**Kick-off: robot for fitting ceiling cross bars**

Our interior fit-out crews spend long days overhead, clipping short cross bars between the long bars of suspended ceilings. We want a mobile robot that carries the cross bars, lifts them and fits them between long bars that are already hung. Our depot workshop will build four a year and maintain them. It has a saw, drills, a lathe, a mill and a small router, and can buy in cut sheet.

**The ceiling (fixed)**
- 600 mm grid, its visible face 2,700 mm above the slab, with 300 mm clear above it.
- Both kinds of bar have a 15 mm face, 40 mm height and a 6 mm bulb along the top. A cross bar is 616 mm long over its end tabs and weighs under 0.2 kg.
- Each tab enters a slot in a long bar and needs up to 100 N to seat.
- The long bar beside the finished row is tied. The next one can still move sideways.

**Targets**
- Handle 1 kg at the gripping points and carry at least six bars.
- Pass site doors 1,200 mm wide and 2,100 mm high. Travelling height 2,050 mm at most.
- Weigh no more than 300 kg, for the loading lifts.
- Travel at 0.5 m/s on clear floor and cross 5 mm steps.
- Work four hours on a charge at an average of 350 W, from a 48 V battery to suit our chargers. No trailing cable or hose.
- Tolerate indoor building dust.

**Safety**
- People work nearby. The robot must slow for them, stop on contact and have stop buttons. Stop functions to ISO 13849, PL d.
- Nothing raised may fall if any supply or one drive element fails.

**Cost**
Aim for €60,000 in parts and labour per robot, with under €5,000 of one-off costs for the first four.

# The design

**1. Getting a 616 mm bar into a 585 mm gap**

The long bars' faces leave 600 − 15 = 585 mm, so a level bar can't rise straight in. One central gripper could tilt the bar, but it couldn't move the free long bar aside.

I use two tools on a common beam. Each has a jaw on an end pusher, a 50 mm lift and two forks that close round a long bar.

- The bar rises 43 mm off centre with one lift down, tilted by asin(50/540) = 5°. Its near tab clears the tied bar's face by 27 mm.
- The near forks back the tied bar while the pusher seats the first tab.
- A far fork bows the free bar out by 33 mm. The far lift raises the bar's end, and both forks press the long bar home.

I estimate 17 N for the bow. A fork's 4 N·m, about 90 mm above its pivot, holds 44 N.

Seating forces close through the head, so they don't push the robot over. A 20 mm cylinder at 0.5 MPa gives about 155 N. Two forks, loaded 59 mm above their pivots, yield at 2 × 4/0.059 = 136 N, which is still above the 100 N needed.

**2. Holding the bar by its face**

The jaws close by spring with 90 N on rubber pads. A 60° groove catches the face's edges and sets the bar's height and tilt. With friction of 0.5, four groove flanks hold 4 × 90 × 0.5 = 180 N along the bar, more than the pusher gives.

Air suits these short strokes: a cylinder can stall safely, and a vented one floats with the bar. Electric axes would need force control at every end. The compressor and 3-litre receiver ride on board.

**3. From rack to head with one half turn**

Bars stand on their bulbs, face up, in acetal combs. Two tiers of four give eight bars. A stepper and lead screw index each tray to the pick line.

A rack on the head would add travelling height and lifted mass. Instead, an arm hangs down, takes a bar by its face and swings 180°, which also turns the bar face down for the ceiling. A shuttle then brings it into line with the tools.

The swing needs about 9.81 × (4.5 kg × 0.36 m + 1 kg × 0.58 m) = 22 N·m. Its geared servo is rated at 40 N·m.

**4. Reaching 2,700 mm from under a door**

With the mast down and the lifts up, a held bar's face is at 1,948 mm, so the mast must add 752 mm. A single stage in the same height would leave its guide pads only 836 − 752 = 84 mm apart.

Two stages of 550 mm leave at least 257 mm between pads and reach 3,048 mm.

- **Tubes:** stock 6063-T6 squares of 160, 140 and 120 mm, with 4 mm walls. A bought lifting column or machined guides would cost more.
- **Guides:** 32 threaded acetal pads bridge the 6 mm gaps and take up tube tolerance and wear.
- **Lift:** a 20 × 10 mm ball screw raises the middle tube. Two 4 mm ropes over 80 mm sheaves raise the inner tube twice as far.

I estimate 65 kg on the inner stage and 9 kg on the middle one. The screw carries 9.81 × (2 × 65 + 9) = 1,360 N. The 1.27 N·m servo through a 3:1 belt gives 1.27 × 3 × 2π/0.010 = 2,390 N before losses, rated at 2,100 N.

Holding takes 1,360 × 0.010/2π = 2.2 N·m. A 4 N·m spring brake sits on the screw itself, so it holds the head without the belt. But only the motor has an encoder: if the belt breaks while the brake is open, nothing sets it yet.

**5. Driving sideways through the door**

The head is 1,375 mm long, wider than the door. The robot is about 1,000 mm deep, so it goes through along its beam. It must also creep both ways under a bay. Two fixed drive wheels would have to shunt, and four steered wheels need eight drives.

Three 200 mm balls need three motors. Each motor drives two rollers, which turn the neighbouring balls.

- **Speed:** 1,200°/s at a 30 mm roller radius is 0.63 m/s.
- **Force:** 8.6 N·m/0.03 m = 287 N from one motor. Stopping 300 kg at 0.8 m/s² takes 240 N.
- **Grip:** each idler presses its ball with 440 N, or 440/(2 cos 30°) = 254 N per roller. Rated torque needs friction of 143/254 = 0.56.
- **Support:** 300 × 9.81/3 = 981 N per ball if shared evenly, on 2.5 kN ball transfer units.

**6. Outriggers that don't steal the balls' grip**

Rigid outriggers could lift a ball off an uneven floor. Mine are omni wheels on soft springs, bearing about 60 N each on a level floor, or 100 N once the balls' skins have given by 2.5 mm. They rise 9 mm, then meet stop screws that catch a leaning robot.

A 5 mm step under one ball pushes the opposite outrigger up 4.6 mm. With 2.5 mm of give in the balls' skins, that makes 7.1 mm.

**7. A stiff, light head made as two like halves**

Two identical 15 mm 6061-T6 beam sides face each other, with pockets, webs and a base plate. Each tool runs on two 15 mm rails. Its 0.19 N·m servo and 5 mm lead give 0.19 × 2π/0.005 = 239 N, rated at 210 N after losses.

Each lift raises about 7 kg, or 69 N, with 155 N. A crossed-roller bearing lets the head turn ±15° to match the grid.

**8. Power, cables and stopping**

The 48 V, 40 Ah battery holds 1,920 Wh. With a fifth kept in reserve, that is 0.8 × 1,920/350 = 4.4 h at 350 W; 30 Ah would give only 3.3 h. Its case, 330 mm wide, sits in the base between the main fuse and the contactors. Four cable carriers follow the mast, both slides and the picker.

Two scanners, six contact strips and two stop buttons feed linked safety relays. The mast's and head's motors lose torque at once, and the mast, swing and skew brake; the wheels stop on a ramp first, so that no ball lifts.

**How the pieces are made**

At four a year, injection moulds and special extrusions don't pay. The depot can't roll, bend, print or form, so those pieces must be bought in; the brief names only cut sheet, so the buyer is to be asked.

- **Plates:** laser-cut and drilled 6061-T6. The chassis plate is 12 mm S235 steel, which puts weight low down.
- **Blocks, plugs and ribs:** sawn and milled. Bearing seats are bored to fit.
- **Roller shafts, drive flange and skew hub:** turned C45 with standard keys.
- **Shell panels, cabinet and chain trays:** 5052-H32 sheet. The panels are rolled; square bends have inside radii equal to the sheet thickness.
- **Camera bezel, switch hood, belt and coupling guards:** printed PA12. The top cover is formed ABS.
- **Bought:** motors, screws, rails, cylinders, grippers, balls, sensors and safety units.

**Order of assembly**

1. Bolt roller drives, outriggers and idler brackets to the chassis, then add the floor plate.
2. Insert the balls from below, close the guard rings, then set and lock the idlers.
3. Fit the battery and base electronics.
4. Reeve the hoist in the open, slide the tubes over it, set the pads and bolt the mast down.
5. Add the deck, cover, rack, cabinet and shell panels.
6. Fit the shoulder, neck, picker and head. Lay the cables and check their slack over full travel.

**Service**

- Each shell panel comes off by its own screws.
- With the mast raised onto a prop, a window in the outer tube reaches the fixed rope ends and the screw. The 6 mm sight holes take a borescope but no finger.

**Check against the brief**

- **Grid at 2,700 mm:** met; reach is 3,048 mm. The camera stands 144 mm above the bar's face, within the 300 mm void. If the hand-over is done with the head raised 600 mm, the camera passes only 8 mm below the grid, so a lower hand-over, once the arm is up, must be worked out.
- **Fitting and 100 N seating:** 136 N by calculation; the whole sequence is to be tested. The pusher's 155 N could open the forks if a tab jams, so the pushers need a regulator of their own: 0.4 MPa gives 0.8 × 155 = 124 N.
- **1 kg payload:** met by the swing and lift ratings: 22 of 40 N·m, and (7 + 1) × 9.81 = 78 of 155 N.
- **Six bars:** met, eight.
- **Doors and height:** met without bumpers, about 1,000 mm deep and 2,042 mm high. The 50 mm bumpers needed for stopping on contact make it about 1,100 mm deep, so passing a 1,200 mm door is then to be checked.
- **300 kg:** met on an estimate of 205 to 235 kg; to be weighed.
- **0.5 m/s:** met by drive speed, 0.63 m/s; roller grip is to be tested.
- **5 mm steps:** to be tested. The outriggers have travel for one step at a time, but the climb depends on roller grip.
- **Four hours at 350 W:** 4.4 h by calculation, with a fifth of the charge kept in reserve; to be tested.
- **48 V, no trailing lines:** met.
- **Dust:** to be tested. Most ball bearings are sealed, but the mast screw's pair isn't, and the slide screws and drive balls are exposed. A sealed pair, covers for the screws and wipers for the balls must be added.
- **Slowing, contact stop and buttons:** slowing and buttons are fitted; stopping on contact is missed. From 0.3 m/s the ramp would take 0.3²/(2 × 0.8) = 56 mm, so speed is limited to 0.1 m/s unless the far fields are clear. Stopping from that still takes up to 23 mm, and a strip is only 5 mm thick. The scanners look at about 550 mm and the strips sit 100 to 150 mm up, so toes can go undetected, and the outrigger wheels, rack and head reach out past the strips. The work area should therefore be closed off. To stop on contact, soft bumpers 50 mm thick that trip the stop must replace the strips, reach down to toe height and cover the outrigger wheels, the rack and the head's ends too, beside the cable carriers that run out there. They must give by 30 mm: the ramp takes up to 13 mm with the mast up, and the run before it 0.1 m/s × 0.1 s = 10 mm, if braking starts within 0.1 s; that delay is to be measured.
- **PL d:** to be assessed for the complete stop chain.
- **Nothing falls:** missed. The screw brake, paired ropes and spring-closed jaws cover lost power, one broken rope or a belt that breaks with the brake on. For one that breaks on the move, the screw needs an encoder that sets the brake. But the tool lifts have no lock, so lost air pressure or a broken tube lets a tool sink by up to 50 mm, and the mast's screw and nut and the swing's gearhead have no second load path. Each lift needs a spring-closed lock beside its cylinder, as one in line would take more than the 8 mm of travelling height to spare; the mast needs a catch, and the swing a brake on the arm itself, that fall in by themselves when the screw, nut or gearhead fails.
- **Cost:** not costed; parts, labour and the top cover's forming tool have to be priced against the €60,000 and €5,000. Stock tubes, like halves and doing without injection moulds serve it.

**Other weak spots**

- I estimate that a ball lifts at 200 N·m. On the usual ramp, a stop with the mast up would give about 235 kg × 0.8 m/s² × 1.0 m = 188 N·m. That margin is thin, so travel is then limited to 0.1 m/s. Speed alone doesn't lower the moment, so the ramp is then 0.4 m/s²: 94 N·m, and 0.1²/(2 × 0.4) = 13 mm to stop.
- The rack stops extend for 1,200 mm bars. Taking one in the same way would need a slide position of 600 − 305 + 43 = 338 mm, beyond its 320 mm limit.

The model that follows doesn't have the bumpers, the lift locks, the mast's catch, the arm's brake, the screw's encoder, the pushers' regulator or the added dust protection yet; all must be worked out and added before its release.

design.py (build123d, millimetres) builds the pieces and their assembly, and ends with product, the parts list, where each made piece names the folder of its shop programs. Part 1 of 7:

FILE: design.py
"""Robot that fits the cross bars of a suspended ceiling: ball-drive base, telescopic mast, bar rack, swing picker and two-tool head."""

import math
from contextlib import contextmanager
from functools import cache, wraps

from build123d import *


def pair(a, b=0, middle=0):
    return [(middle - a, b), (middle + a, b)]


def four(a, b, middle=(0, 0)):
    return [(middle[0] + i * a, middle[1] + j * b) for i in (-1, 1) for j in (-1, 1)]


def polar(radius, angle):
    return radius * math.cos(math.radians(angle)), radius * math.sin(math.radians(angle))


def circle_of(diameter, count, start=45):
    return [polar(diameter / 2, start + k * 360 / count) for k in range(count)]


def shifted(points, a=0, b=0):
    return [(p + a, q + b) for p, q in points]


def swapped(points):
    return [(q, p) for p, q in points]


def thrice(points):
    """The points of one side of the base, repeated on all three."""
    return [polar(math.hypot(x, y), math.degrees(math.atan2(y, x)) + turn) for turn in (0, 120, 240) for x, y in points]


PITCH = {3: 0.5, 4: 0.7, 5: 0.8, 6: 1.0, 8: 1.25, 12: 1.75, 16: 1.0}
CLEARANCE = {3: 3.4, 4: 4.5, 5: 5.5, 6: 6.6, 8: 9, 12: 13.5}
KEYS = {12: (4, 1.5, 1.8), 14: (5, 2, 2.3), 16: (5, 2, 2.3)}  # DIN 6885, by shaft: width, height above the shaft, depth in the hub
KEY_L = 20
FIT = 0.02  # a shaft's clearance in an H7 bore, and the grip of a dowel or a bush
K5, N7 = 0.01, 0.01  # the grip of a bearing on its shaft, and in its housing
FLAT = 0.5  # depth of the flat under a set screw
DOWEL_REACH = 1  # each way, in the slot that takes the second of two dowels
EDGE_BREAK = 0.3  # on the cut edges of plates and panels that a hand meets
BUFFER_H, WASHER_T = 8, 0.8
BELT_TAKE_UP = 3  # each way, in the slots that hold a belt's motor
LIGHT_WALL, STOUT_WALL, HANGER_WALL, BRACKET_SHEET = 2, 3, 4, 3  # of the small tubes, angles and bent brackets

# Base: a rounded triangle with a ball in each corner
BALL_D, BALL_SPACING, CORNER_R = 200, 400, 175
BALL_Z = BALL_D / 2
BALL_RADIUS = BALL_SPACING / math.sqrt(3)
BALL_LINE = -BALL_RADIUS / 2
FRONT = BALL_LINE - CORNER_R
WALL_T, WALL_Z, WALL_H, WALL_GAP = 2, 100, 395, 0.5
FRONT_WRAP, FLANK_WRAP, REAR_WRAP = 90, 30, 60  # degrees by which the three panels reach round the corners
BAND_T, BAND_H = 5, 50
BAND_LEAD_X, BAND_GLAND_D, BAND_LEADS_UP = 185, 10, (-100, 262)  # where a band's leads pass its panel, and the floor plate
NOTCH_W, NOTCH_H = 120, 70
COVER_T, COVER_H, COVER_R = 3, 25, 22
OVAL_W, OVAL_H, OVAL_Z, OVAL_DEPTH, CAMERA_T = 160, 50, 287, 12, 25
HOOD_L, HOOD_Z, HOOD_RISE = 112, 275, 16
HOOD_SCREWS, ISOLATOR_SCREWS = four(28, 38), pair(15, HOOD_RISE)
INLET_AT, INLET_D, INLET_SCREWS = (-110, 400), 24, pair(21)  # the charging socket
CHASSIS_Z, CHASSIS_T = 140, 12
FLOOR_Z, FLOOR_T = 250, 10
DECK_Z, DECK_T = 480, 10
POST_D = 25
LOWER_POSTS = thrice(pair(150, -250))
UPPER_POSTS = thrice(pair(205, -255))
WALL_SCREW_X, WALL_SCREW_WRAP, LAND_PLAY = 170, 80, 0.05  # the front panel's screws sit round its corners
WALL_SCREWS = [(0, FLOOR_Z + FLOOR_T / 2), (0, DECK_Z + DECK_T / 2)]
RIM_SCREW_X = (-190, 0, 190)  # along the front panel's top edge
COVER_SCREW_R = 310
COVER_SCREWS = pair(62, COVER_SCREW_R) + thrice([(0, COVER_SCREW_R)])[1:]
SCANNERS_AT = [(0, -135), (0, 335)]
SCANNER_W, SCANNER_HEAD_D, SCANNER_SCREWS = 80, 60, four(18, 30)  # its case stands on the deck, under the cover
DECK_SCANNER_SCREWS = [p for at in SCANNERS_AT for p in shifted(SCANNER_SCREWS, *at)]
RISER_AT, GROMMET_D, WIDE_GROMMET_D = (0, 245), 36, 56  # where the cables leave the base
RING_Z, RING_T, RING_OD, RING_ID, RING_POST_W = 45, 8, 262, 184, 20
RING_POSTS = [polar(118, 90 + a) for a in (-100, -35, 35, 100)]
IDLER_Y, IDLER_T = 140, 20
IDLER_FREE, IDLER_SET, IDLER_STUD = 40, 2, 31  # it is screwed in until its plunger has gone down so far, and locked
CHASSIS_OPENINGS = [polar(138, 90 + a) for a in (-54, -20, 20, 54)]  # round each ball
IDLER_SCREWS = pair(12, IDLER_Y + IDLER_T / 2)
ROLLER_D, ROLLER_W, ROLLER_SHAFT_D = 60, 30, 12
ROLLER_SQUEEZE = 1.2  # the idler's 440 N press the ball so far into each tread, with 254 N
ROLLER_X = (BALL_SPACING - BALL_D - ROLLER_D) / 2 + ROLLER_SQUEEZE
ROLLER_BLOCK_Y, ROLLER_BLOCK_T, ROLLER_BLOCK_DROP = -195, 50, 22
ROLLER_BLOCK_SCREWS = four(42, 15, (0, ROLLER_BLOCK_T / 2))
ROLLER_COLLAR = 14
BELT_GUARD_PAD, BELT_GUARD_SCREWS = 6, pair(30, 32)
MOTOR_RISE, MOTOR_PLATE_T = 95.1, 8  # suits a belt of 100 teeth
MOTOR_PLATE_SCREWS = four(25, 11, (0, 4))
BELT_W, PULLEY_W, PULLEY_HUB, HUB_WALL = 15, 18, 10, 8
OUTRIGGER_Y, OUTRIGGER_T, OMNI_D, OMNI_W = -432, 15, 125, 48
OUTRIGGER_SCREWS = four(24, 12, (0, -264))
OUTRIGGER_STUDS, OUTRIGGER_ROOT = pair(12.5), -243
OUTRIGGER_TRAVEL, OUTRIGGER_STOPS, GUIDE_BUSH = 9, swapped(pair(14)), (12, 16, 20)  # each fork is sprung
SPRING_WIRE, SPRING_D, SPRING_COILS, SPRING_FREE = 2, 20, 2.5, 24  # 8 N/mm
SPRING_POCKET_D, SPRING_POCKET = 23, 5
SHIELD_T, SHIELD_SCREWS = 2, pair(9, OUTRIGGER_T / 2)
OMNI_FORK_T, OMNI_FORK_H = 4, 73.5
OMNI_FORK_TOP = OMNI_D / 2 + OMNI_FORK_H
OMNI_FORK_GAP = CHASSIS_Z + CHASSIS_T - OMNI_FORK_TOP
SPRING_L, GUIDE_L = OMNI_FORK_GAP + SPRING_POCKET, OMNI_FORK_GAP + GUIDE_BUSH[2]

# Units on the base's floor plate
BATTERY_AT, BATTERY_SCREWS = (0, -135), four(178, 60)
DRIVER_SCREWS = pair(62)
WHEEL_DRIVERS_AT = [(-185, y) for y in (-25, 17, 59)]
COMPUTER_SCREWS, BASE_COMPUTER_AT = four(72, 25), (0, 300)
CONVERTER_AT, FUSE_AT, BASE_FUSES_AT = (205, -10), (-250, -205), (-268, -105)
CONTACTORS_AT, RESISTOR_AT = [(250, -175), (270, -112)], (255, -66)
CONTACTOR_SCREWS = pair(31)
BASE_RELAY_AT, CHOPPER_AT = pair(80, 222)
BOARD_W, BOARD_D, BOARD_R, BOARD_T, BOARD_STANDOFF = 100, 64, 3, 1.6, 10
BOARD_SCREWS = four(BOARD_W / 2 - 5, BOARD_D / 2 - 5)
BOARD_SOCKETS = {"supply": (-32, -25), "bus in": (-17, -25), "bus out": (-4, -25), "stop": (14, -25), "enable": (28, -25), "outputs": (-20, 25),
                 **{f"input {k + 1}": (12 * k - 2, 25) for k in range(4)}}
BASE_BOARD_AT = (-150, 138)

# Mast: three stock square tubes that run on threaded pads; the stroke is each moving stage's
MAST_Y, MAST_STROKE = 110, 550
OUTER_W, MIDDLE_W, INNER_W, TUBE_WALL = 160, 140, 120, 4
TUBE_GAP = (OUTER_W - MIDDLE_W) / 2 - TUBE_WALL
TUBE_PLAY, PLUG_PLAY = 1, 0.3  # what isn't a guide stays so far from a raw tube; each plug is milled to suit its tube's measured bore
PAD_M, PAD_PLAY, PAD_KEY, PAD_INSET, PAD_CHAMFER = 16, 0.05, 6, 16, 0.6
PAD_GRIP = 0.1  # a pad's thread is cut so much oversize at its flanks
PAD_L = TUBE_WALL + TUBE_GAP - PAD_PLAY
FOOT_PAD_Z, MOUTH_PAD_Z = 32, -16  # from a tube's foot, and from its mouth
KEY_HOLE_D, SETTING_STROKE = 8, 500  # the middle tube's foot pads are set with the mast down, the inner tube's at this stroke
MAST_PLATE_Z, MAST_PLATE_T = 318, 12
OUTER_Z, OUTER_TOP = MAST_PLATE_Z + MAST_PLATE_T, 1262
OUTER_PLUG_T, PLUG_T, SHOE_T, CAP_T, CAP_SKIRT = 25, 20, 15, 8, 30
MIDDLE_Z, MIDDLE_TOP = OUTER_Z + OUTER_PLUG_T + BUFFER_H + SHOE_T, 1276
INNER_Z, INNER_TOP = MIDDLE_Z + PLUG_T + BUFFER_H + SHOE_T, 1304
PLUG_R, SKIRT_R, SHOE_WINDOW = 3, 1, (100, 72, 8.5)
TUBE_SCREWS = pair(20, PLUG_T / 2)
SERVICE_WINDOW, SERVICE_WINDOW_Z, SIGHT_HOLES = (80, 76, 10), 68, four(22, 60, (0, 460))
SIGHT_HOLE_D = 6  # it takes a borescope; no fingertip enters it
MAST_POSTS = [(-93, -65), (-93, 65), (110, -70), (110, 70)]
PLUG_SCREWS = four(56, 56)
SHOE_SCREWS = four(45, 45)
BUFFERS, MAST_BUFFER_D, MAST_BUFFER_STUD = swapped(pair(50)), 25, 10
SCREW_STOP_D, SCREW_STOP_T, RING_BUFFER_L, RING_BUFFER_GRIP = 34, 8, 20, 0.5
MAST_MOTOR_X = 146.5  # suits a belt of 100 teeth
SQUARE_NUT_W, SQUARE_NUT_T = 8, 4  # DIN 557 M5
NUT_CHANNEL_L, NUT_CHANNEL_W, NUT_CHANNEL_DEPTH = 70, 8.4, 5  # the motor's square nuts slide in it and can't turn
MAST_PULLEY_Z, JOURNAL_D, JOURNAL_L = 315, 12, 104
BRAKE_D, BRAKE_L, BRAKE_SCREWS = 87, 42.3, circle_of(72, 3, 0)
BRAKE_POSTS, BRAKE_POST_L, BRAKE_PLATE_T = four(30, 64), 35, 8
BRAKE_Z = MAST_PLATE_Z - BRAKE_POST_L - BRAKE_PLATE_T
JOURNAL_KEYS = (MAST_PULLEY_Z - 16, BRAKE_Z - 14)
MAST_SCREW_D, MAST_LEAD, MAST_NUT_D, MAST_NUT_L, THRUST_W = 20, 10, 36, 45, 22
MAST_NUT_SCREWS = circle_of(47, 4)
PUSH_RODS, PUSH_ROD_D, PUSH_ROD_L = pair(34), 18, 660
SHEAVE_D, SHEAVE_RIM, SHEAVE_W, SHEAVE_Y, ROPE_D, CROSSHEAD_H = 80, 86, 12, 28, 4, 30
SHEAVE_GROOVE, GROOVE_FLARE, AXLE_D, AXLE_L, ROPE_END_RISE = ROPE_D + 0.3, 20, 8, 70, 8
SHEAVE_BUSH, ROPE_KEEPERS = (AXLE_D, 12, SHEAVE_W), pair(SHEAVE_RIM / 2 + 4)
FIXED_ROPES = [(-SHEAVE_D / 2, y) for y in (-SHEAVE_Y, SHEAVE_Y)]
MOVING_ROPES = [(-x, y) for x, y in FIXED_ROPES]
SHOULDER_SCREWS, SHOULDER_DOWELS, PLUG_DOWELS = four(40, 40), pair(43), pair(56)

# Pedestal, shelf and what stands on it; y counts from the mast's axis
MAST_OPENING, PEDESTAL_WALL, SHELF_Z, SHELF_T = OUTER_W + 2 * TUBE_PLAY, 12, 600, 8
PEDESTAL_W, PEDESTAL_H = MAST_OPENING + 2 * PEDESTAL_WALL, SHELF_Z - DECK_Z - DECK_T
PEDESTAL_ROW, JACK_SCREWS = pair(45, -(PEDESTAL_W - PEDESTAL_WALL) / 2), pair(64, PEDESTAL_H / 2)
PEDESTAL_SCREWS = four(*PEDESTAL_ROW[1]) + swapped(four(*PEDESTAL_ROW[1]))
RECEIVER_AT, RECEIVER_D, RECEIVER_L, RECEIVER_SCREWS = (-255, 50), 130, 280, four(42, 60)
COMPRESSOR_AT, COMPRESSOR_SCREWS = (205, 45), four(52, 70)
CABINET_X, CABINET_Y, CABINET_W, CABINET_D, CABINET_H, CABINET_T, LID_T = -30, 195, 400, 90, 476, 3, 1.5
CABINET_FEET = [(x, 45) for x in (-160, 0, 160)]
CABINET_POSTS = four(178, 216)
CABINET_TIES = pair(60, 205, -CABINET_X)
CABINET_UNITS = [(-100, -130), (-100, -85), (70, -90), (70, -20)]  # mast driver, stepper driver, fuses and safety relay
CABINET_COMPUTER, CABINET_BOARD = (70, 90), (-80, 70)
REAR_STOP_AT, SIDE_STOP_AT, STOP_SCREWS = (-110, 120), (CABINET_D / 2, 150), pair(22)
RESET_AT, RESET_THREAD, RESET_HOLE_D = (CABINET_D / 2, 20), (22, 1.5), 22.3  # the panel hole of IEC 60947-5-1
REGULATOR_Z, REGULATOR_SCREWS = 795, pair(14)
STAY_X, STAY_T, STAY_FEET, STAY_HEADS = -184, 8, (-50, -30), (905, 930)
CLAMP_T, CLAMP_Z = 10, 1165
CLAMP_SCREWS, CLAMP_X, CLAMP_STUD_L = four(OUTER_W / 2 + 8, 28), OUTER_W / 2 + 17, OUTER_W + 2 * CLAMP_T + 10
SENSOR_BAR_Z, SENSOR_BAR_X, SENSOR_BAR_T, SENSOR_BAR_SCREWS, BAR_SENSORS = 1000, (-170, 240), 16, pair(40), (-135, 205)
CHEEK_Z, CHEEK_T = 1050, 5
CHEEK_SCREWS, CHEEK_RODS = swapped(pair(18, 0)), [(-30, -18), (-30, 18)]
CLAMP_POST_SCREWS = [(0, -60), (0, 20)]
CHAIN_R, MAST_CHAIN_X, MAST_CHAIN_W, MAST_CHAIN_H = 60, -123, 48, 40
MAST_CHAIN_END_Z = CLAMP_Z + 30
MAST_CHAIN_BEND_Z = MAST_CHAIN_END_Z - MAST_STROKE - 35  # the bend rises half as far as the head, and leaves a straight link at full height
CHAIN_SCREWS, CHAIN_END_L = pair(12), 24

# Rack: two like tiers; heights count from the underside of a tier's frame
PICK_Y, TIERS = -55, (747, 890)
PROFILE = 20  # 20 x 20 slotted profile, slot 6
RACK_X, RACK_T, RACK_FRONT, RACK_REAR, RACK_W, RACK_SIDE_X = 90, 12, -460, -110, 420, 180
RAIL_SEAT, FEED_Z, FEED_RANGE = 13, -20, (-50, 150)
FEED_RAIL_Y, FEED_RAIL_L, FEED_CARRIAGE_Y = -260, 270, -310
FEED_RAIL_HOLES = [25 * k for k in range(-5, 6)]
FEED_RAIL_SCREWS = FEED_RAIL_HOLES[::2]
FEED_CARRIAGE_H, FEED_CARRIAGE_SCREWS, FEED_CARRIAGE_THREAD = 13, four(10, 10), 3.5  # miniature profile rail, size 12
TRAY_COUNTERBORE_D, TRAY_COUNTERBORE = 6.5, 1  # for the carriages' screws
FEED_NUT_T, FEED_RIB_T = 12, 8
FEED_RIBS = (FEED_CARRIAGE_Y + FEED_RANGE[0] - FEED_NUT_T / 2 - BUFFER_H - FEED_RIB_T / 2, FEED_CARRIAGE_Y + FEED_RANGE[1] + FEED_NUT_T / 2 + BUFFER_H + FEED_RIB_T / 2)
FEED_RIB_SCREWS, FEED_BUFFERS, FEED_SWITCH, FEED_NUT_SCREWS = (-13, 13), pair(28), [(-46, 0)], swapped(pair(8))
FEED_BLOCK_SCREWS = pair(22)
RACK_FEET = (-150, -70, 5)
GUARD_T, GUARD_SCREWS = 5, [(-462, -38), (-420, -42), (-420, -14)]
TRAY_Z, TRAY_T = RAIL_SEAT + FEED_CARRIAGE_H, 4
FENCE_L, FENCE_H, FENCE_T, FENCE_Y = 525, 45, 16, -238
FENCE_SCREWS = pair(130, FENCE_Y)
COMB_X, COMB_T, COMB_FLOOR, BAR_SLOTS = 158, 12, 4, [-205 + 35 * k for k in range(4)]
COMB_SCREWS, COMB_END = [sum(BAR_SLOTS[k:k + 2]) / 2 for k in (0, 2)], BAR_SLOTS[-1] + 15
GRID, BAR_H, BAR_FACE, BAR_TAB = 600, 40, 15, 8  # the short cross tee of a 600 grid; its tabs reach through the long bars' webs
BAR_L, BAR_BULB, BAR_T = GRID + 2 * BAR_TAB, 6, 1.2
END_STOP_X, END_STOP_T, END_STOP_H, END_STOP_LEGS = (GRID - BAR_FACE) / 2 + 1.5, 3, 10, (400, 150)  # each draws out by 300 for bars of 1200
END_STOP_SCREWS = dict(zip(("-Y", "+Y"), pair(245, HANGER_WALL + (END_STOP_H - FENCE_H) / 2)))

# Guided cylinders and grippers, as sold
CYLINDER_W, CYLINDER_T, CYLINDER_NOSE = 83, 36, 16
CYLINDER_PLATE_SCREWS, CYLINDER_END_SCREWS = four(35, 10), four(36, 12)
REACH_L, REACH_STROKE = 300, 200
LIFT_L, LIFT_STROKE = 92, 50
PUSHER_L, PUSHER_STROKE = 90, 50
SHUTTLE_L, SHUTTLE_STROKE = 215, MAST_Y - PICK_Y
SPEED_CONTROLLER_Z, SPEED_CONTROLLER_ELBOW = 9, 17
GRIPPER_W, GRIPPER_FOOT, JAW_TOP, JAW_STROKE, FINGER_SCREWS = 58, 6, 33, 10, pair(4.5, 27)
FINGER_FACE, FINGER, WIDE_FINGER = 20, (18, 35), (90, 40)  # width and height; the centre jaw holds a bar off its middle
JAW_PAD_W, JAW_PAD_H, JAW_PADS_APART = 12, 20, 72  # a wide finger has two pads
VEE_ROOT, VEE_MOUTH, VEE_ANGLE = 16, 6, 60  # the groove that takes a face's edge; its root counts from the open jaws' middle
FORK_PIVOT, FORK_LEVER_T, FORK_FINGER_T, FORK_CLOSE = (12.5, 70), 33, 6, 35
FORK_PLAY = 5  # shut, the fingers stand so far from a long bar's face and from its bulb
FORK_LEVER_SCREWS, FORK_BODY_SCREWS = [polar(r, 35) for r in (24, 36)], four(10, 9)

# Shoulder: the plate on the mast's top; y counts from the mast's axis
SHOULDER_T, PIVOT_Z = 8, 1255
PIVOT_X, PIVOT_T, PIVOT_W, PIVOT_DROP = 56, 40, 80, 50
PIVOT_SCREWS = swapped(pair(26))
HUB_W, STUB_D, HUB_SCREWS = 100, 20, four(30, 10, (0, 35))
STUB_COLLAR = 4.5
GEARHEAD_SHAFT_D, GEARHEAD_SHAFT_L, GEARHEAD_PILOT_H, SWING_MOTOR_L = 16, 37, 7, 200  # the output of a planetary gearhead in frame 60
DRIVE_FLANGE_D, DRIVE_FLANGE_T, DRIVE_SLEEVE, DRIVE_SPIGOT, DRIVE_SCREWS = 48, 5, (32, 38), (28, 4), four(12, 16)
ARM_T, REACH_Z = 12, 211
STRIP_SCREWS = [(0, z) for z in (85, 215)]
ARM_CHAIN_R, ARM_CHAIN_W, ARM_CHAIN_H, ARM_CHAIN_Y, ARM_CHAIN_SCREWS = 28, 24, 16, 2, pair(6)
ARM_CHAIN_BEND_Z, ARM_CHAIN_ENDS = 440, (150, 238)  # fixed and moving; the bend travels half as far as the jaw
TOW_BAR_X, ARM_BRACKET_SCREWS = 48, [(32, z) for z in (-8, 8)]
BOX_X, BOX_Y, BOX_W, BOX_D, BOX_H, BOX_T = -239, 50, 302, 320, 170, 1.5
BOX_POSTS = four(128, 140)
BOX_FOOT, BOX_FEET = 15, four(BOX_W / 2 - 9.5, 80)  # the two end walls stay when the hood is slid off
BOX_WINDOW, BOX_WINDOW_AT, BOX_SIDE_WINDOW, PANE_T = (195, 50), (-12, 94), (270, 125), 2
CONDUIT_D, CONDUIT_HOLES, BOX_OUTLET, BOX_FLOOR_HOLES = 20, (-70, 60), (-50, 108), [(10 - PIVOT_X - PIVOT_T - SWING_MOTOR_L, -90), (-355, 90)]
CHAIN_HANGER_Y, CHAIN_HANGER_DROP = 22, 55
HEAD_DRIVERS_AT = [(x, -10) for x in (-335, -290, -245, -200)]
HEAD_UNITS_AT = [(-162, -10), (-162, 135), (-202, 135), (-124, 110)]  # fuses for 48 V and for 24 V, bus junction and Ethernet switch
HEAD_BOARD_AT = (-280, 135)
VALVE_X, VALVE_Y, VALVE_ROWS, VALVE_SCREWS, VALVE_FEET = 265, -10, (45, 118), pair(68), pair(55, 32)
TOWER_AT, TOWER_SCREWS = (-405, 90), swapped(pair(18))
JUNCTION_AT, JUNCTION_FEET, JUNCTION_SCREWS = (-186, 40), swapped(pair(14, -32)), [(0, z) for z in (-150, -60)]
GAUGE_AT = (150, -70)
NECK_X, NECK_T, NECK_H, NECK_PLATE_T = 65, 10, 170, 12
NECK_SCREWS = four(NECK_X, 55)
SKEW_BEARING, SKEW_RACE_D, SKEW_COUNTERBORE = (55, 120, 15), 85, 5.4  # size RU85, with its bolt circles of 105 and 65
SKEW_OUTER_SCREWS, SKEW_INNER_HOLES = circle_of(105, 8, 22.5), circle_of(65, 8, 0)
SKEW_INNER_SCREWS = [p for k, p in enumerate(SKEW_INNER_HOLES) if k % 4 != 2]  # the other two lie under the beam's sides
SKEW_SEAT, SKEW_RELIEF, SKEW_SPIGOT, SKEW_BOSS_D, SKEW_HUB_D, SKEW_HUB_T = 10, (92, 9), (54.8, 14), 40, 77, 3

# Head: its two halves are alike, half a turn apart; x counts outward from the mast's axis
BEAM_L, BEAM_TOP, BEAM_DEEP, BEAM_END, BEAM_T, BEAM_Y, BEAM_BASE_T = 1340, 1620, 100, 40, 15, 40, 10
BEAM_BASE_SCREWS, BEAM_TOP_SCREWS = four(85, BEAM_Y), four(60, BEAM_Y)
TOOL_X, SLIDE_RANGE, SLIDE_DROP, SLIDE_LEAD = 305, (-20, 320), -20, 5
SLIDE_RAIL_X, SLIDE_RAIL_L, SLIDE_CARRIAGE_H = 446, 420, 28
SLIDE_RAIL_HOLES = [60 * k for k in range(-3, 4)]
SLIDE_CARRIAGE_SCREWS = four(13, 13)
SADDLE_L, SADDLE_T, RIB_T, RIB_SCREWS = 90, 8, 12, (-12, 12)
SLIDE_MOTOR_X, SLIDE_NUT_T, SLIDE_NUT_SCREWS = 158, 25, circle_of(32, 4)
SLIDE_RIBS = (TOOL_X + SLIDE_RANGE[0] - SADDLE_L / 2 - BUFFER_H - RIB_T / 2, TOOL_X + SLIDE_RANGE[1] + SLIDE_NUT_T / 2 + BUFFER_H + RIB_T / 2)
SLIDE_BLOCK_SCREWS, SLIDE_BUFFER, SLIDE_END_BUFFER, SLIDE_SWITCH = swapped(pair(12)), [(-10, 52)], [(0, 24)], [(10, 52)]
BEAM_HOLE = (SLIDE_MOTOR_X - 65, -66)
BEAM_SLOTS = [(325, -46, 60, 22), (460, -42, 50, 16)]
BEAM_POCKETS, BEAM_POCKET_DEPTH, BEAM_POCKET_R = [(0, -54, 100, 68), (112, -51, 80, 58), (195, -51, 42, 58), (262, -47, 50, 50)], 9, 8  # in the inner faces
BEAM_WEB_X, BEAM_WEB_T, BEAM_WEB_SCREWS = 60, 8, (-25, -45, -65, -85)
TOOL_SCREWS, TOOL_DOWELS, TOOL_FOOT_T = four(34, 45), pair(34), 8
HEAD_CHAIN_Y, HEAD_CHAIN_W, HEAD_CHAIN_H, HEAD_CHAIN_BEND_X, HEAD_CHAIN_END = 82, 44, 25, 615, 32
CHAIN_TRAY_X, CHAIN_TRAY_T, CHAIN_TRAY_TABS, CHAIN_TRAY_RAIL, CHAIN_TRAY_SCREW_Z = (290, 630), 2, (415, 505), (340, 560), -30
FORK_Y, TOOL_BEAM_L, TOOL_BEAM_H, WING_T = 260, 660, 20, 5
PUSHER_X, BRACKET_T, BRACKET_L, BRACKET_H, BRACKET_GRIP = -130, 6, 100, 26, -49
LASER_AT, THROTTLE_AT, TOOL_BOX_AT, TOOL_SENSORS_AT = (272, -130), (170, -130), (125, -130), [(-62, -135), (-62, 150), (75, 95)]
SMALL_SCREWS = swapped(pair(24))
STALK_W, STALK_AT, CAMERA_DROP = 12, (82, -305), 10
STALK_FOOT_T, STALK_FOOT_SCREWS = 8, swapped(pair(12))
TOOL_STALK_L, CENTRE_STALK_L, CENTRE_STALK_AT = 225, 148, (58, 75)
TOOL_CAMERA_AIM, CENTRE_CAMERA_AIM = 106, -93  # from straight up; each looks at the place where a tab meets its slot
CENTRE_T, CENTRE_POST_L, SHUTTLE_X = 6, 210, -95
CENTRE_POSTS = four(87, 49, (-57, 21))
CENTRE_BOX_AT, BOX_SCREWS = (-58, 42), pair(45)

ALUMINIUM, SHEET, STEEL, SHAFT_STEEL, STAINLESS, ACETAL = "aluminium 6061-T6", "aluminium 5052-H32", "mild steel S235", "steel C45", "stainless steel 304", "acetal (POM)"
BRIGHT, BLACK, SILVER = "aluminium", "#26282a anodised aluminium", "#c4c7cb paint"

# ---- Features that many pieces have. A face is named by its outward way; points on it give the other two coordinates, in the order x, y, z.

WAYS = {"+X": (1, 0, 0), "-X": (-1, 0, 0), "+Y": (0, 1, 0), "-Y": (0, -1, 0), "+Z": (0, 0, 1), "-Z": (0, 0, -1)}
HERE, CENTRE = Location(), [(0, 0)]
SIDES = [Rot(0, 0, turn) for turn in (0, 120, 240)]
QUARTERS = [Rot(0, 0, turn) for turn in (0, 90, 180, 270)]
RIM_FIXINGS = [Pos(x, 0) for x in RIM_SCREW_X]
FLAT_FIXINGS = [Pos(way * WALL_SCREW_X, 0) for way in (-1, 1)]
CORNER_FIXINGS = [Pos(way * BALL_SPACING / 2, BALL_LINE) * Rot(0, 0, way * WALL_SCREW_WRAP) * Pos(0, -BALL_LINE) for way in (-1, 1)]
PANEL_FIXINGS = (CORNER_FIXINGS, FLAT_FIXINGS, FLAT_FIXINGS)
UPON, UNDER = (Align.CENTER, Align.CENTER, Align.MIN), (Align.CENTER, Align.CENTER, Align.MAX)
CUT = Mode.SUBTRACT
pieces, hole_lists, open_lists, square_cut = {}, {}, [], []


def seats(face, level, points, frames=(HERE,)):
    """A location on the face at each point, with z pointing out of it."""
    k = "XYZ".index(face[1])
    across = (0, 0, 1) if k == 0 else (1, 0, 0)
    return [frame * Plane((*p[:k], level, *p[k:]), across, WAYS[face]).location for frame in frames for p in points]


def block(x, y, z, mode=Mode.ADD):
    """A box between the limits given for each axis; a single number is a width about zero."""
    spans = [s if isinstance(s, tuple) else (-s / 2, s / 2) for s in (x, y, z)]
    with Locations([tuple(sum(s) / 2 for s in spans)]):
        Box(*(abs(b - a) for a, b in spans), mode=mode)


def boss(face, level, points, d, height):
    with Locations(*seats(face, level, points)):
        Cylinder(d / 2, height, align=UPON)


def drilled(face, level, points, d, depth, frames=(HERE,), **how):
    """Holes of diameter d; each is also entered in the piece's hole list, which the shop's programs read."""
    spots = seats(face, level, points, frames)
    with Locations(*spots):
        Cylinder(d / 2, depth, align=UNDER, mode=CUT)
    open_lists[-1] += [dict(at=tuple(s.position), along=tuple(-Plane(s).z_dir), d=d, depth=depth, **how) for s in spots]
    return spots


def cleared(face, level, points, m, depth, frames=(HERE,)):
    drilled(face, level, points, CLEARANCE[m], depth, frames)


def countersunk(face, level, points, m, depth):
    head = 2.24 * m  # ISO 10642
    with Locations(*drilled(face, level, points, CLEARANCE[m], depth, countersink=head)):
        Cone(m / 2, head / 2, (head - m) / 2, align=UNDER, mode=CUT)


def tapped(face, level, points, m, depth):
    drilled(face, level, points, m, depth, tap=m)


def tapped_blind(face, level, points, m, depth, frames=(HERE,)):
    """A thread of that depth, with the tap drill's hole and point beyond it."""
    core, beyond = m - PITCH[m], 3 * PITCH[m]
    with Locations(*drilled(face, level, points, m, depth, frames, tap=m, beyond=beyond)):
        Cylinder(core / 2, depth + beyond, align=UNDER, mode=CUT)
        with Locations((0, 0, -depth - beyond)):
            Cone(0, core / 2, 0.3 * core, align=UNDER, mode=CUT)


def bored(face, level, points, d, depth):
    """H7 seats, with a lead-in at the mouth."""
    with Locations(*drilled(face, level, points, d, depth, seat=True)):
        Cone(d / 2, d / 2 + 0.4, 0.4, align=UNDER, mode=CUT)


def dowel_seats(face, level, points, d, depth):
    """For two dowels in a row along x: an H7 hole locates the piece and a slot as wide clocks it, so their distance needn't be held closely."""
    bored(face, level, points[:1], d, depth)
    mouth = Plane(seats(face, level, points[1:])[0])
    for width, deep, taper in ((d, depth, 0), (d + 2 * EDGE_BREAK, EDGE_BREAK, 45)):
        with BuildSketch(mouth.reverse(), mode=Mode.PRIVATE) as slot:
            SlotOverall(width + 2 * DOWEL_REACH, width)
        extrude(slot.sketch, deep, taper=taper, mode=CUT)
    open_lists[-1].append(dict(at=tuple(mouth.origin), along=tuple(-mouth.z_dir), d=d, depth=depth, slot=True))


def cut_edges(shape, t):
    """The long edges of the flat faces that are as wide as the sheet is thick."""
    rims = [face for face in shape.faces().filter_by(GeomType.PLANE) if any(abs(edge.length - t) < 0.001 for edge in face.edges())]
    return [edge for face in rims for edge in face.edges() if edge.length > t + 0.001]


def break_edges(sheet, t, *strips):
    """Both sides of the cut edges of a formed sheet, or of the strips that cross in it. Its blank is cut square, and brushed while it is still flat."""
    square_cut.append(sheet.part)
    if strips:
        add(Part() + [strip.solid().chamfer(EDGE_BREAK, None, cut_edges(strip, t)) for strip in strips], mode=Mode.INTERSECT)
    else:
        chamfer(cut_edges(sheet, t), EDGE_BREAK)


def keyway_of(d):
    """Its width in a hub, and its floor's distance from the axis."""
    return KEYS[d][0], d / 2 + KEYS[d][2]


def keyed_bore(d, length):
    """A hub's bore along z, with its keyway toward +x."""
    width, floor = keyway_of(d)
    Cylinder(d / 2, length, mode=CUT)
    block((0, floor), width, length, CUT)


def key_top(d):
    return d / 2 + KEYS[d][1]


def keyways(d, middles):
    """Closed keyways toward +x in a shaft along z; P9, so they grip their keys."""
    width = KEYS[d][0]
    with BuildSketch(Plane.YZ.offset(key_top(d)), mode=Mode.PRIVATE) as plan:
        with Locations(*[(0, z) for z in middles]):
            SlotOverall(KEY_L, width - FIT, rotation=90)
    extrude(plan.sketch, -width, mode=CUT)


def outline(*corners, radius=0):
    """A polygon for the open sketch, with its corners rounded."""
    with BuildSketch(mode=Mode.PRIVATE) as shape:
        with BuildLine():
            Polyline(*corners, close=True)
        make_face()
        if radius:
            fillet(shape.vertices(), radius)
    add(shape.sketch if shape.sketch.faces()[0].normal_at().Z > 0 else -shape.sketch.faces()[0])


def windows(points, w, h, radius):
    with Locations(*points):
        RectangleRounded(w, h, radius, mode=CUT)


def openings(points, d):
    with Locations(*points):
        Circle(d / 2, mode=CUT)


def slots(points, width, turn=0):
    """Slots in which a screw or pilot of that width can be moved to tension a belt."""
    with Locations(*points):
        SlotOverall(width + 2 * BELT_TAKE_UP, width, turn, mode=CUT)


def bent(plane, t, *corners):
    """Section of a sheet of thickness t, bent square with an inside radius of t. The corners are those of its outer face; the metal lies to their left."""
    path = [Vector(c) for c in corners]
    lefts = [(b - a).normalized().rotate(Axis.Z, 90) * t for a, b in zip(path, path[1:])]
    inner = [p + (lefts[k - 1] if k else Vector()) + (lefts[k] if k < len(lefts) else Vector()) for k, p in enumerate(path)]
    with BuildSketch(plane, mode=Mode.PRIVATE) as section:
        outline(*path, *reversed(inner))
        for k in range(1, len(path) - 1):
            turns_left = lefts[k - 1].cross(lefts[k]).Z > 0
            for corner, radius in ((path[k], 2 * t if turns_left else t), (inner[k], t if turns_left else 2 * t)):
                fillet(section.vertices().sort_by_distance(corner)[0], radius)
    return section.sketch


def base_plan(radius):
    """The base's rounded triangle, with corners of that radius about the balls."""
    with BuildSketch(mode=Mode.PRIVATE) as plan:
        RegularPolygon(BALL_RADIUS, 3, rotation=90)
        offset(amount=radius)
    return plan.sketch


def listed(**entry):
    """Enters the piece that a make_ function builds in the parts list, and keeps its holes and its shape as cut."""
    def enter(function):
        name = function.__name__.removeprefix("make_").replace("_", " ").capitalize()
        pieces[name] = entry if "bought" in entry else {"folder": function.__name__.removeprefix("make_"), **entry}

        @cache
        @wraps(function)
        def build():
            open_lists.append([])
            part = function()
            hole_lists[name] = build.holes = open_lists.pop()
            build.as_cut = square_cut.pop() if square_cut else part
            return part
        build.piece = name
        return build
    return enter


def made(material=ALUMINIUM, finish=BRIGHT, **more):
    return listed(material=material, finish=finish, **more)


def bought(name, grams, finish="black plastic", material="steel", **more):
    return listed(bought=name, grams=grams, finish=finish, material=material, **more)


def male(d, pitch, start, end):
    return {"male": True, "d": d, "pitch": pitch, "from": [0, 0, start], "to": [0, 0, end]}


# ---- Standard fasteners

def hex_socket(top, across, depth):
    with BuildSketch(Plane.XY.offset(top), mode=Mode.PRIVATE) as socket:
        RegularPolygon(across / 2, 6, major_radius=False)
    extrude(socket.sketch, -depth, mode=CUT)


@cache
def make_cap_screw(m, length):
    head, key = {3: (5.5, 2.5), 4: (7, 3), 5: (8.5, 4), 6: (10, 5), 8: (13, 6)}[m]
    with BuildPart() as screw:
        Cylinder(head / 2, m, align=UPON)
        Cylinder(m / 2, length, align=UNDER)
        hex_socket(m, key, 0.55 * m)
    return screw.part


@cache
def make_button_screw(m, length):
    head, height = 1.9 * m, 0.55 * m
    with BuildPart() as screw:
        with BuildSketch(Plane.XZ):
            outline((0, -length), (m / 2, -length), (m / 2, 0), (head / 2, 0), (head / 2, 0.15 * height), (0.38 * head, 0.65 * height), (0.22 * head, height), (0, height))
        revolve(axis=Axis.Z)
        hex_socket(height, 0.6 * m, 0.6 * height)
    return screw.part


@cache
def make_flat_screw(m, length):
    with BuildPart() as screw:
        Cylinder(m / 2, length, align=UNDER)
        Cone(m / 2, 1.12 * m, 0.62 * m, align=UNDER)
        hex_socket(0, 0.6 * m, 0.4 * m)
    return screw.part


@cache
def make_set_screw(m, length):
    with BuildPart() as screw:
        Cylinder(m / 2, length, align=UNDER)
        chamfer(screw.edges().sort_by(Axis.Z)[0], 0.12 * m)
        hex_socket(0, m / 2, 0.39 * length)
    return screw.part


NUTS = {6: (10, 5.2), 8: (13, 6.8), 12: (18, 10.8)}


@cache
def make_hex_screw(m, length):
    with BuildPart() as screw:
        with BuildSketch():
            RegularPolygon(NUTS[m][0] / 2, 6, major_radius=False)
        extrude(amount=round(0.66 * m, 1))
        Cylinder(m / 2, length, align=UNDER)
    return screw.part


def dowel(d, length):
    with BuildPart() as pin:
        Cylinder(d / 2, length, align=UPON)
        chamfer(pin.edges().filter_by(GeomType.CIRCLE), 0.4)
    return pin.part


@listed(bought="ISO2338 6x20")
def make_large_dowel():
    return dowel(6, 20)


@listed(bought="ISO2338 4x14")
def make_small_dowel():
    return dowel(4, 14)


@bought(f"parallel key DIN6885 A 4 x 4 x {KEY_L}, steel C45", 2.4, "bright steel", SHAFT_STEEL)
def make_key():
    with BuildPart() as key:
        with BuildSketch():
            SlotOverall(KEY_L, 4)
        extrude(amount=4)
        chamfer(key.edges().filter_by(Axis.Z, reverse=True), 0.2)
    return key.part


def sleeve(bore, outside, length, lead_in=0.4):
    with BuildPart() as bush:
        Cylinder(outside / 2, length, align=UPON)
        if lead_in:
            chamfer(bush.edges().filter_by(GeomType.CIRCLE), lead_in)
        Cylinder(bore / 2, length, align=UPON, mode=CUT)
    return bush.part


@bought("sintered bronze bush {} x {} x {}".format(*GUIDE_BUSH), 11.6, "bronze", "sintered bronze")
def make_guide_bush():
    return sleeve(*GUIDE_BUSH)


@bought("sintered bronze bush {} x {} x {}".format(*SHEAVE_BUSH), 5, "bronze", "sintered bronze")
def make_sheave_bush():
    return sleeve(*SHEAVE_BUSH)


@bought("end cap for slotted profile 20 x 20", 1.4, material="PA6")
def make_profile_cap():
    with BuildPart() as end:
        with BuildSketch():
            RectangleRounded(PROFILE, PROFILE, 1.5)
        extrude(amount=3)
        boss("-Z", 0, CENTRE, 4.2 + FIT, 6)
    return end.part


def grommet(hole, bore, wall):
    with BuildPart() as ring:
        boss("+Z", -wall - 2, CENTRE, hole + 5, wall + 4)
        chamfer(ring.edges().filter_by(GeomType.CIRCLE), 1)
        Cylinder(hole, wall, align=UNDER, mode=CUT)
        Cylinder(hole / 2, wall, align=UNDER)
        Cylinder(bore / 2, 20, mode=CUT)
    return ring.part


@bought("rubber grommet for a hole of 36 in 3 mm", 6, "black rubber", "rubber")
def make_grommet():
    return grommet(GROMMET_D, 30, 3)


@bought(f"rubber grommet for a hole of {WIDE_GROMMET_D} in 3 mm", 10, "black rubber", "rubber")
def make_wide_grommet():
    return grommet(WIDE_GROMMET_D, WIDE_GROMMET_D - 6, BRACKET_SHEET)


@bought("rubber grommet for 20 mm conduit in 2 mm", 4, "black rubber", "rubber")
def make_conduit_grommet():
    return grommet(CONDUIT_D + 6, CONDUIT_D + 1, PANE_T)


@cache
def make_nut(m):
    across, height = NUTS[m]
    with BuildPart() as nut:
        with BuildSketch():
            RegularPolygon(across / 2, 6, major_radius=False)
            Circle(m / 2, mode=CUT)
        extrude(amount=height)
    return nut.part


@bought(f"threaded rod M6 x {CLAMP_STUD_L}", 34, "zinc steel", threads=[male(6, 1, 0, -CLAMP_STUD_L)])
def make_clamp_stud():
    with BuildPart() as stud:
        Cylinder(3, CLAMP_STUD_L, align=UNDER)
    return stud.part


def standoff(across, length, m):
    with BuildPart() as post:
        with BuildSketch():
            RegularPolygon(across / 2, 6, major_radius=False)
        extrude(amount=length)
        if length < 6 * m:
            tapped("+Z", length, CENTRE, m, length)
        else:
            tapped("+Z", length, CENTRE, m, 2.5 * m)
            tapped("-Z", 0, CENTRE, m, 2.5 * m)
    return post.part


@bought(f"hexagon standoff M5 x {WALL_Z + WALL_H + COVER_H - COVER_T - DECK_Z - DECK_T:g}, aluminium", 6, BRIGHT, "aluminium")
def make_cover_standoff():
    return standoff(10, WALL_Z + WALL_H + COVER_H - COVER_T - DECK_Z - DECK_T, 5)


@bought(f"hexagon standoff M4 x {CABINET_D - CABINET_T:g}, aluminium", 18, BRIGHT, "aluminium")
def make_lid_standoff():
    return standoff(10, CABINET_D - CABINET_T, 4)


@bought(f"hexagon standoff M4 x {BOX_H - BOX_T:g}, aluminium", 36, BRIGHT, "aluminium")
def make_box_standoff():
    return standoff(10, BOX_H - BOX_T, 4)


@bought(f"hexagon standoff M5 x {CABINET_Y - OUTER_W / 2 - CLAMP_T:g}, aluminium", 34, BRIGHT, "aluminium")
def make_tie_standoff():
    return standoff(12, CABINET_Y - OUTER_W / 2 - CLAMP_T, 5)


@bought(f"hexagon standoff M4 x {OUTER_W:g}, aluminium", 20, BRIGHT, "aluminium")
def make_cheek_standoff():
    return standoff(8, OUTER_W, 4)


@bought(f"hexagon standoff M5 x {CENTRE_POST_L:g}, aluminium", 62, BRIGHT, "aluminium")
def make_centre_standoff():
    return standoff(12, CENTRE_POST_L, 5)


def male_standoff(across, length, m, stud, deep):
    with BuildPart() as post:
        with BuildSketch():
            RegularPolygon(across / 2, 6, major_radius=False)
        extrude(amount=length)
        boss("-Z", 0, CENTRE, m, stud)
        tapped("+Z", length, CENTRE, m, deep)
    return post.part


@bought("hexagon standoff M3 x 10, male and female", 2, "brass", "brass", threads=[male(3, 0.5, 0, -6)])
def make_board_standoff():
    return male_standoff(5.5, BOARD_STANDOFF, 3, 6, 7)


@bought(f"hexagon standoff M5 x {BRAKE_POST_L}, male and female, steel", 23, "zinc steel", threads=[male(5, 0.8, 0, -8)])
def make_brake_standoff():
    return male_standoff(10, BRAKE_POST_L, 5, 8, 12)


@bought("square nut DIN 557 M5", 1.5, "zinc steel", threads=[{**male(5, 0.8, 0, SQUARE_NUT_T), "male": False}])
def make_square_nut():
    with BuildPart() as nut:
        with BuildSketch():
            Rectangle(SQUARE_NUT_W, SQUARE_NUT_W)
            openings(CENTRE, 5)
        extrude(amount=SQUARE_NUT_T)
    return nut.part


INSERTS = {3: (4, 5.7), 4: (5.6, 8)}


def insert(m):
    d, length = INSERTS[m]
    with BuildPart() as bush:
        Cylinder(d / 2 + FIT, length, align=UNDER)
        tapped("+Z", 0, CENTRE, m, length)
    return bush.part


@bought("knurled heat-set insert M3", 0.3, "brass", "brass")
def make_small_insert():
    return insert(3)


@bought("knurled heat-set insert M4", 0.9, "brass", "brass")
def make_large_insert():
    return insert(4)


PRESS_NUT_D = 6


@bought("knurled press-in nut M4 for 3 mm sheet", 1.4, "zinc steel")
def make_press_nut():
    with BuildPart() as nut:
        Cylinder(4, 3.2, align=UPON)
        Cylinder(PRESS_NUT_D / 2 + FIT, BRACKET_SHEET, align=UNDER)
        tapped("+Z", 3.2, CENTRE, 4, 3.2 + BRACKET_SHEET)
    return nut.part


@bought("rubber buffer 10 x 8 with M4 stud", 3, "black rubber", "rubber", threads=[male(4, 0.7, 0, -4)])
def make_buffer():
    with BuildPart() as buffer:
        Cylinder(5, BUFFER_H, align=UPON)
        boss("-Z", 0, CENTRE, 4, 4)
    return buffer.part


@bought(f"polyurethane buffer {MAST_BUFFER_D} x {BUFFER_H}, 90 Shore A, with M6 stud", 12, "black rubber", "rubber PU", threads=[male(6, 1, 0, -MAST_BUFFER_STUD)])
def make_mast_buffer():
    with BuildPart() as buffer:
        Cylinder(MAST_BUFFER_D / 2, BUFFER_H, align=UPON)
        boss("-Z", 0, CENTRE, 6, MAST_BUFFER_STUD)
    return buffer.part


@bought(f"polyurethane ring buffer {SCREW_STOP_D} x {RING_BUFFER_L}, 90 Shore A, gripping a shaft of {MAST_SCREW_D}", 14, "black rubber", "rubber PU")
def make_ring_buffer():  # its lower face is greased with the screw
    return sleeve(MAST_SCREW_D - RING_BUFFER_GRIP, SCREW_STOP_D, RING_BUFFER_L)


# ---- Bearings. A flanged one has the underside of its flange on z = 0.

FLANGE_T = 1.5

def bearing_ring(bore, outside, width, inner, flange=FLANGE_T):
    split = bore + 0.32 * (outside - bore)
    with BuildPart() as ring:
        boss("-Z", flange, CENTRE, split if inner else outside, width)
        if flange and not inner:
            boss("+Z", 0, CENTRE, outside + 2.5, flange)
        Cylinder(bore / 2 if inner else split / 2 + 0.3, 3 * width, mode=CUT)
    return ring.part


ROLLER_BEARING = "flanged ball bearing F6901-2RS, 12 x 24 x 6"


@bought(ROLLER_BEARING, 9, "ground steel")
def make_roller_bearing():
    return bearing_ring(12, 24, 6, False)


@bought(ROLLER_BEARING, 4, "ground steel")
def make_roller_bearing_race():
    return bearing_ring(12, 24, 6, True)


SLIDE_BEARING = "flanged ball bearing F6900-2RS, 10 x 22 x 6"


@bought(SLIDE_BEARING, 8, "ground steel")
def make_slide_bearing():
    return bearing_ring(10, 22, 6, False)


@bought(SLIDE_BEARING, 3, "ground steel")
def make_slide_bearing_race():
    return bearing_ring(10, 22, 6, True)


SPACER_L = RIB_T - 2 * (6 - FLANGE_T)


@listed(bought="ISO7089 M4")
def make_washer():
    return sleeve(4.3, 9, WASHER_T, 0)


@bought(f"ground bearing spacer 10 x 13.5 x {SPACER_L:g}", 1.5, "ground steel")
def make_bearing_spacer():
    return sleeve(10.1, 13.5, SPACER_L, 0)


FEED_BEARING = "flanged ball bearing F608-2RS, 8 x 22 x 7"


@bought(FEED_BEARING, 9, "ground steel")
def make_feed_bearing():
    return bearing_ring(8, 22, 7, False)


@bought(FEED_BEARING, 4, "ground steel")
def make_feed_bearing_race():
    return bearing_ring(8, 22, 7, True)


SWING_BEARING = "flanged ball bearing F6804-2RS, 20 x 32 x 7"


@bought(SWING_BEARING, 14, "ground steel")
def make_swing_bearing():
    return bearing_ring(20, 32, 7, False)


@bought(SWING_BEARING, 6, "ground steel")
def make_swing_bearing_race():
    return bearing_ring(20, 32, 7, True)


THRUST_BEARING = "matched pair of angular contact ball bearings 7202 DB, 15 x 35 x 22"


@bought(THRUST_BEARING, 64, "ground steel")
def make_thrust_bearing():
    return bearing_ring(15, 35, THRUST_W, False, flange=0)


@bought(THRUST_BEARING, 28, "ground steel")
def make_thrust_bearing_race():
    return bearing_ring(15, 35, THRUST_W, True, flange=0)


CROSSED_ROLLER = "crossed roller bearing RU85, 55 x 120 x 15, bolted, sealed"


@bought(CROSSED_ROLLER, 600, "ground steel")
def make_skew_bearing():
    _, outside, width = SKEW_BEARING
    with BuildPart() as ring:
        Cylinder(outside / 2, width, align=UPON)
        drilled("+Z", width, CENTRE, SKEW_RACE_D + 0.4, width)
        cleared("+Z", width, SKEW_OUTER_SCREWS, 5, width)
        drilled("+Z", width, SKEW_OUTER_SCREWS, 9.5, SKEW_COUNTERBORE)
    return ring.part


@bought(CROSSED_ROLLER, 370, "ground steel")
def make_skew_bearing_race():
    bore, _, width = SKEW_BEARING
    with BuildPart() as ring:
        Cylinder(SKEW_RACE_D / 2, width, align=UPON)
        drilled("+Z", width, CENTRE, bore, width)
        tapped("+Z", width, SKEW_INNER_HOLES, 5, width)
    return ring.part


# ---- Motors. The mounting face is z = 0 and the shaft points to +z. Each frame is (square, pilot, bolt circle, thread).

FRAME_60, FRAME_40, FRAME_17 = (60, 50, 70, 5), (40, 30, 46, 4), (42, 22, 31 * math.sqrt(2), 3)
FLANGE_60, FLANGE_40, GEARHEAD_FLANGE = 7.5, 5, 6  # thickness of the standard servo and gearhead flanges, which have clear holes; NEMA 17 is tapped


def motor_screws(frame):
    return circle_of(frame[2], 4)


def motor_case(frame, length, shaft_d, gearhead=0, flange=0, pilot_h=2):
    square, pilot, _, m = frame
    with BuildPart() as case:
        block(square, square, (-length, 0))
        chamfer(case.edges().filter_by(Axis.Z), square / 16)
        for joint in (gearhead or square / 5, length - square / 3):  # seams of flange or gearhead, and of the encoder cap
            with BuildSketch(Plane.XY.offset(-joint)):
                Rectangle(square, square)
                Circle(square / 2 - 2, mode=CUT)
            extrude(amount=-2, mode=CUT)
        boss("+Z", 0, CENTRE, pilot - 0.04, pilot_h)
        block((square / 2 - 3, square / 2 + 8), 16, (4 - length, 16 - length))  # keyed socket for power, brake and encoder
        drilled("+Z", pilot_h, CENTRE, shaft_d + 0.1, pilot_h + 12)
        drilled("+Z", -12, CENTRE, square / 2 + 0.4, (gearhead or length - square / 3) - 16)
        if flange:
            cleared("+Z", 0, motor_screws(frame), m, flange)
            corner = motor_screws(frame)[0][0] + m
            with BuildSketch(Plane.XY.offset(-flange)):  # behind it the corners are relieved for the screws and their key
                with Locations(*four(corner, corner)):
                    RectangleRounded(4 * m, 4 * m, m)
            extrude(amount=-length, mode=CUT)
        else:
            tapped("+Z", 0, motor_screws(frame), m, 2.2 * m)
    return case.part


def motor_shaft(frame, length, shaft_d, out, gearhead=0, key=0, flat=14):
    with BuildPart() as shaft:
        boss("+Z", -12.1, CENTRE, shaft_d - FIT if key else shaft_d, out + 12.1)
        boss("-Z", -12.1, CENTRE, frame[0] / 2, (gearhead or length - frame[0] / 3) - 16.2)  # rotor, or the gearhead's carrier
        if key:  # a parallel key of that length, DIN 6885
            block((0, key_top(shaft_d)), KEYS[shaft_d][0] - FIT, (out - 2 - key, out - 2))
        elif flat:
            block((shaft_d / 2 - FLAT, shaft_d), shaft_d, (out - flat, out), CUT)
    return shaft.part


WHEEL_MOTOR = "brushless servo gear motor 48 V 200 W, planetary 15:1, 8.6 N m, with brake and encoder"


@bought(WHEEL_MOTOR, 2100, "black paint")
def make_wheel_motor():
    return motor_case(FRAME_60, 165, 14, gearhead=55, flange=GEARHEAD_FLANGE)


@bought(WHEEL_MOTOR, 300, "bright steel")
def make_wheel_motor_shaft():
    return motor_shaft(FRAME_60, 165, 14, 35, gearhead=55, key=25)


MAST_MOTOR = "brushless servo motor 48 V 400 W, 1.27 N m, with brake and absolute encoder"


@bought(MAST_MOTOR, 1400, "black paint")
def make_mast_motor():
    return motor_case(FRAME_60, 135, 14, flange=FLANGE_60)


@bought(MAST_MOTOR, 400, "bright steel")
def make_mast_motor_shaft():
    return motor_shaft(FRAME_60, 135, 14, 30, key=22)


SWING_MOTOR = "brushless servo gear motor 48 V 200 W, planetary 100:1 in frame 60, 40 N m, with brake and absolute encoder"


@bought(SWING_MOTOR, 2400, "black paint")
def make_swing_motor():
    return motor_case(FRAME_60, SWING_MOTOR_L, GEARHEAD_SHAFT_D, gearhead=85, flange=GEARHEAD_FLANGE, pilot_h=GEARHEAD_PILOT_H)


@bought(SWING_MOTOR, 300, "bright steel")
def make_swing_motor_shaft():
    return motor_shaft(FRAME_60, SWING_MOTOR_L, GEARHEAD_SHAFT_D, GEARHEAD_SHAFT_L, gearhead=85, key=25)


SKEW_MOTOR = "brushless servo gear motor 48 V 50 W, planetary 100:1 in frame 60, 12 N m, with brake and absolute encoder"


@bought(SKEW_MOTOR, 1300, "black paint")
def make_skew_motor():
    return motor_case(FRAME_60, 140, GEARHEAD_SHAFT_D, gearhead=60, flange=GEARHEAD_FLANGE, pilot_h=GEARHEAD_PILOT_H)


@bought(SKEW_MOTOR, 200, "bright steel")
def make_skew_motor_shaft():
    return motor_shaft(FRAME_60, 140, GEARHEAD_SHAFT_D, GEARHEAD_SHAFT_L, gearhead=60, key=25)


SLIDE_MOTOR = "brushless servo motor 48 V 60 W, 0.19 N m, with absolute encoder"


@bought(SLIDE_MOTOR, 350, "black paint")
def make_slide_motor():
    return motor_case(FRAME_40, 75, 8, flange=FLANGE_40)


@bought(SLIDE_MOTOR, 90, "bright steel")
def make_slide_motor_shaft():
    return motor_shaft(FRAME_40, 75, 8, 25)


FEED_MOTOR = "stepper motor NEMA 17, 24 V 1.7 A, with lead screw Tr8 x 4 and nut"
FEED_SCREW_L = FEED_RIBS[1] - FEED_RIBS[0] + FEED_RIB_T + 3


@bought(FEED_MOTOR, 290, "black paint")
def make_feed_motor():
    return motor_case(FRAME_17, 48, 8)


@bought(FEED_MOTOR, 150, "bright steel")
def make_feed_screw():
    return motor_shaft(FRAME_17, 48, 8, FEED_SCREW_L, flat=0)


@bought(FEED_MOTOR, 14, "brass", "brass")
def make_feed_nut():
    with BuildPart() as nut:
        Cylinder(11, 3.5, align=UPON)
        Cylinder(5.1, 10, align=UNDER)
        Cylinder(4.1, 30, mode=CUT)
        cleared("+Z", 3.5, FEED_NUT_SCREWS, 3, 3.5)
    return nut.part


MAST_BRAKE = f"spring-applied brake 4 N m, 24 V 20 W, bore {JOURNAL_D}, {BRAKE_D} x {BRAKE_L}, flange"


@bought(MAST_BRAKE, 1080, "zinc steel")
def make_mast_brake():
    with BuildPart() as body:
        Cylinder(BRAKE_D / 2, BRAKE_L, align=UPON)
        chamfer(body.edges().sort_by(Axis.Z)[-1], 1)
        with Locations((0, 0, 6)):  # room for the disc between flange and armature
            Cylinder(BRAKE_D / 2, 6.2, align=UPON, mode=CUT)
        boss("+Z", 6, BRAKE_SCREWS, 8, 6.2)
        drilled("+Z", BRAKE_L, CENTRE, 25, BRAKE_L)
        cleared("+Z", BRAKE_L, BRAKE_SCREWS, 4, BRAKE_L)
    return body.part


@bought(MAST_BRAKE, 80, "blackened steel")
def make_mast_brake_rotor():
    with BuildPart() as rotor:
        boss("+Z", 6.1, CENTRE, 60, 6)
        boss("+Z", 6.1, CENTRE, 24, 18)
        keyed_bore(JOURNAL_D, 2 * BRAKE_L)
    return rotor.part


# ---- Ball screws. The shoulder for the fixed bearing is z = 0; a nut's flange seats with its upper face on z = 0.

MAST_SCREW = "ball screw and nut 20 x 10, C7"
SLIDE_SCREW = "ball screw and nut 12 x 5, C7"
MAST_THREAD_L = MIDDLE_Z + MAST_NUT_L + MAST_STROKE + RING_BUFFER_L - OUTER_Z - THRUST_W
SLIDE_THREAD_L = SLIDE_RIBS[1] - SLIDE_RIBS[0] - RIB_T - 2 * FLANGE_T


def ball_nut(screw_d, d, length, flange, flats, holes, m):
    with BuildPart() as nut:
        Cylinder(flange / 2, 10, align=UNDER)
        block(flats, flange, 30, Mode.INTERSECT)
        Cylinder(d / 2 - FIT / 2, length, align=UPON)
        drilled("+Z", length, CENTRE, screw_d + 0.4, length + 10)
        cleared("+Z", 0, holes, m, 10)
    return nut.part


def lock_nut(m, outside, nose):
    with BuildPart() as nut:
        Cylinder(nose / 2, 1, align=UPON)
        boss("+Z", 1, CENTRE, outside, 6)
        with PolarLocations(outside / 2, 4):
            Box(3, 4, 20, mode=CUT)
        Cylinder(m / 2, 20, mode=CUT)
    return nut.part


@bought(MAST_SCREW, 1500, "bright steel", threads=[male(15, 1, -THRUST_W, -34)])
def make_mast_screw():
    with BuildPart() as screw:
        Cylinder(MAST_SCREW_D / 2, MAST_THREAD_L, align=UPON)
        Cylinder(7.5, 34, align=UNDER)
        Cylinder(JOURNAL_D / 2, JOURNAL_L, align=UNDER)
        keyways(JOURNAL_D, [z - OUTER_Z - THRUST_W for z in JOURNAL_KEYS])
        tapped("+Z", MAST_THREAD_L, CENTRE, 8, 18)
    return screw.part
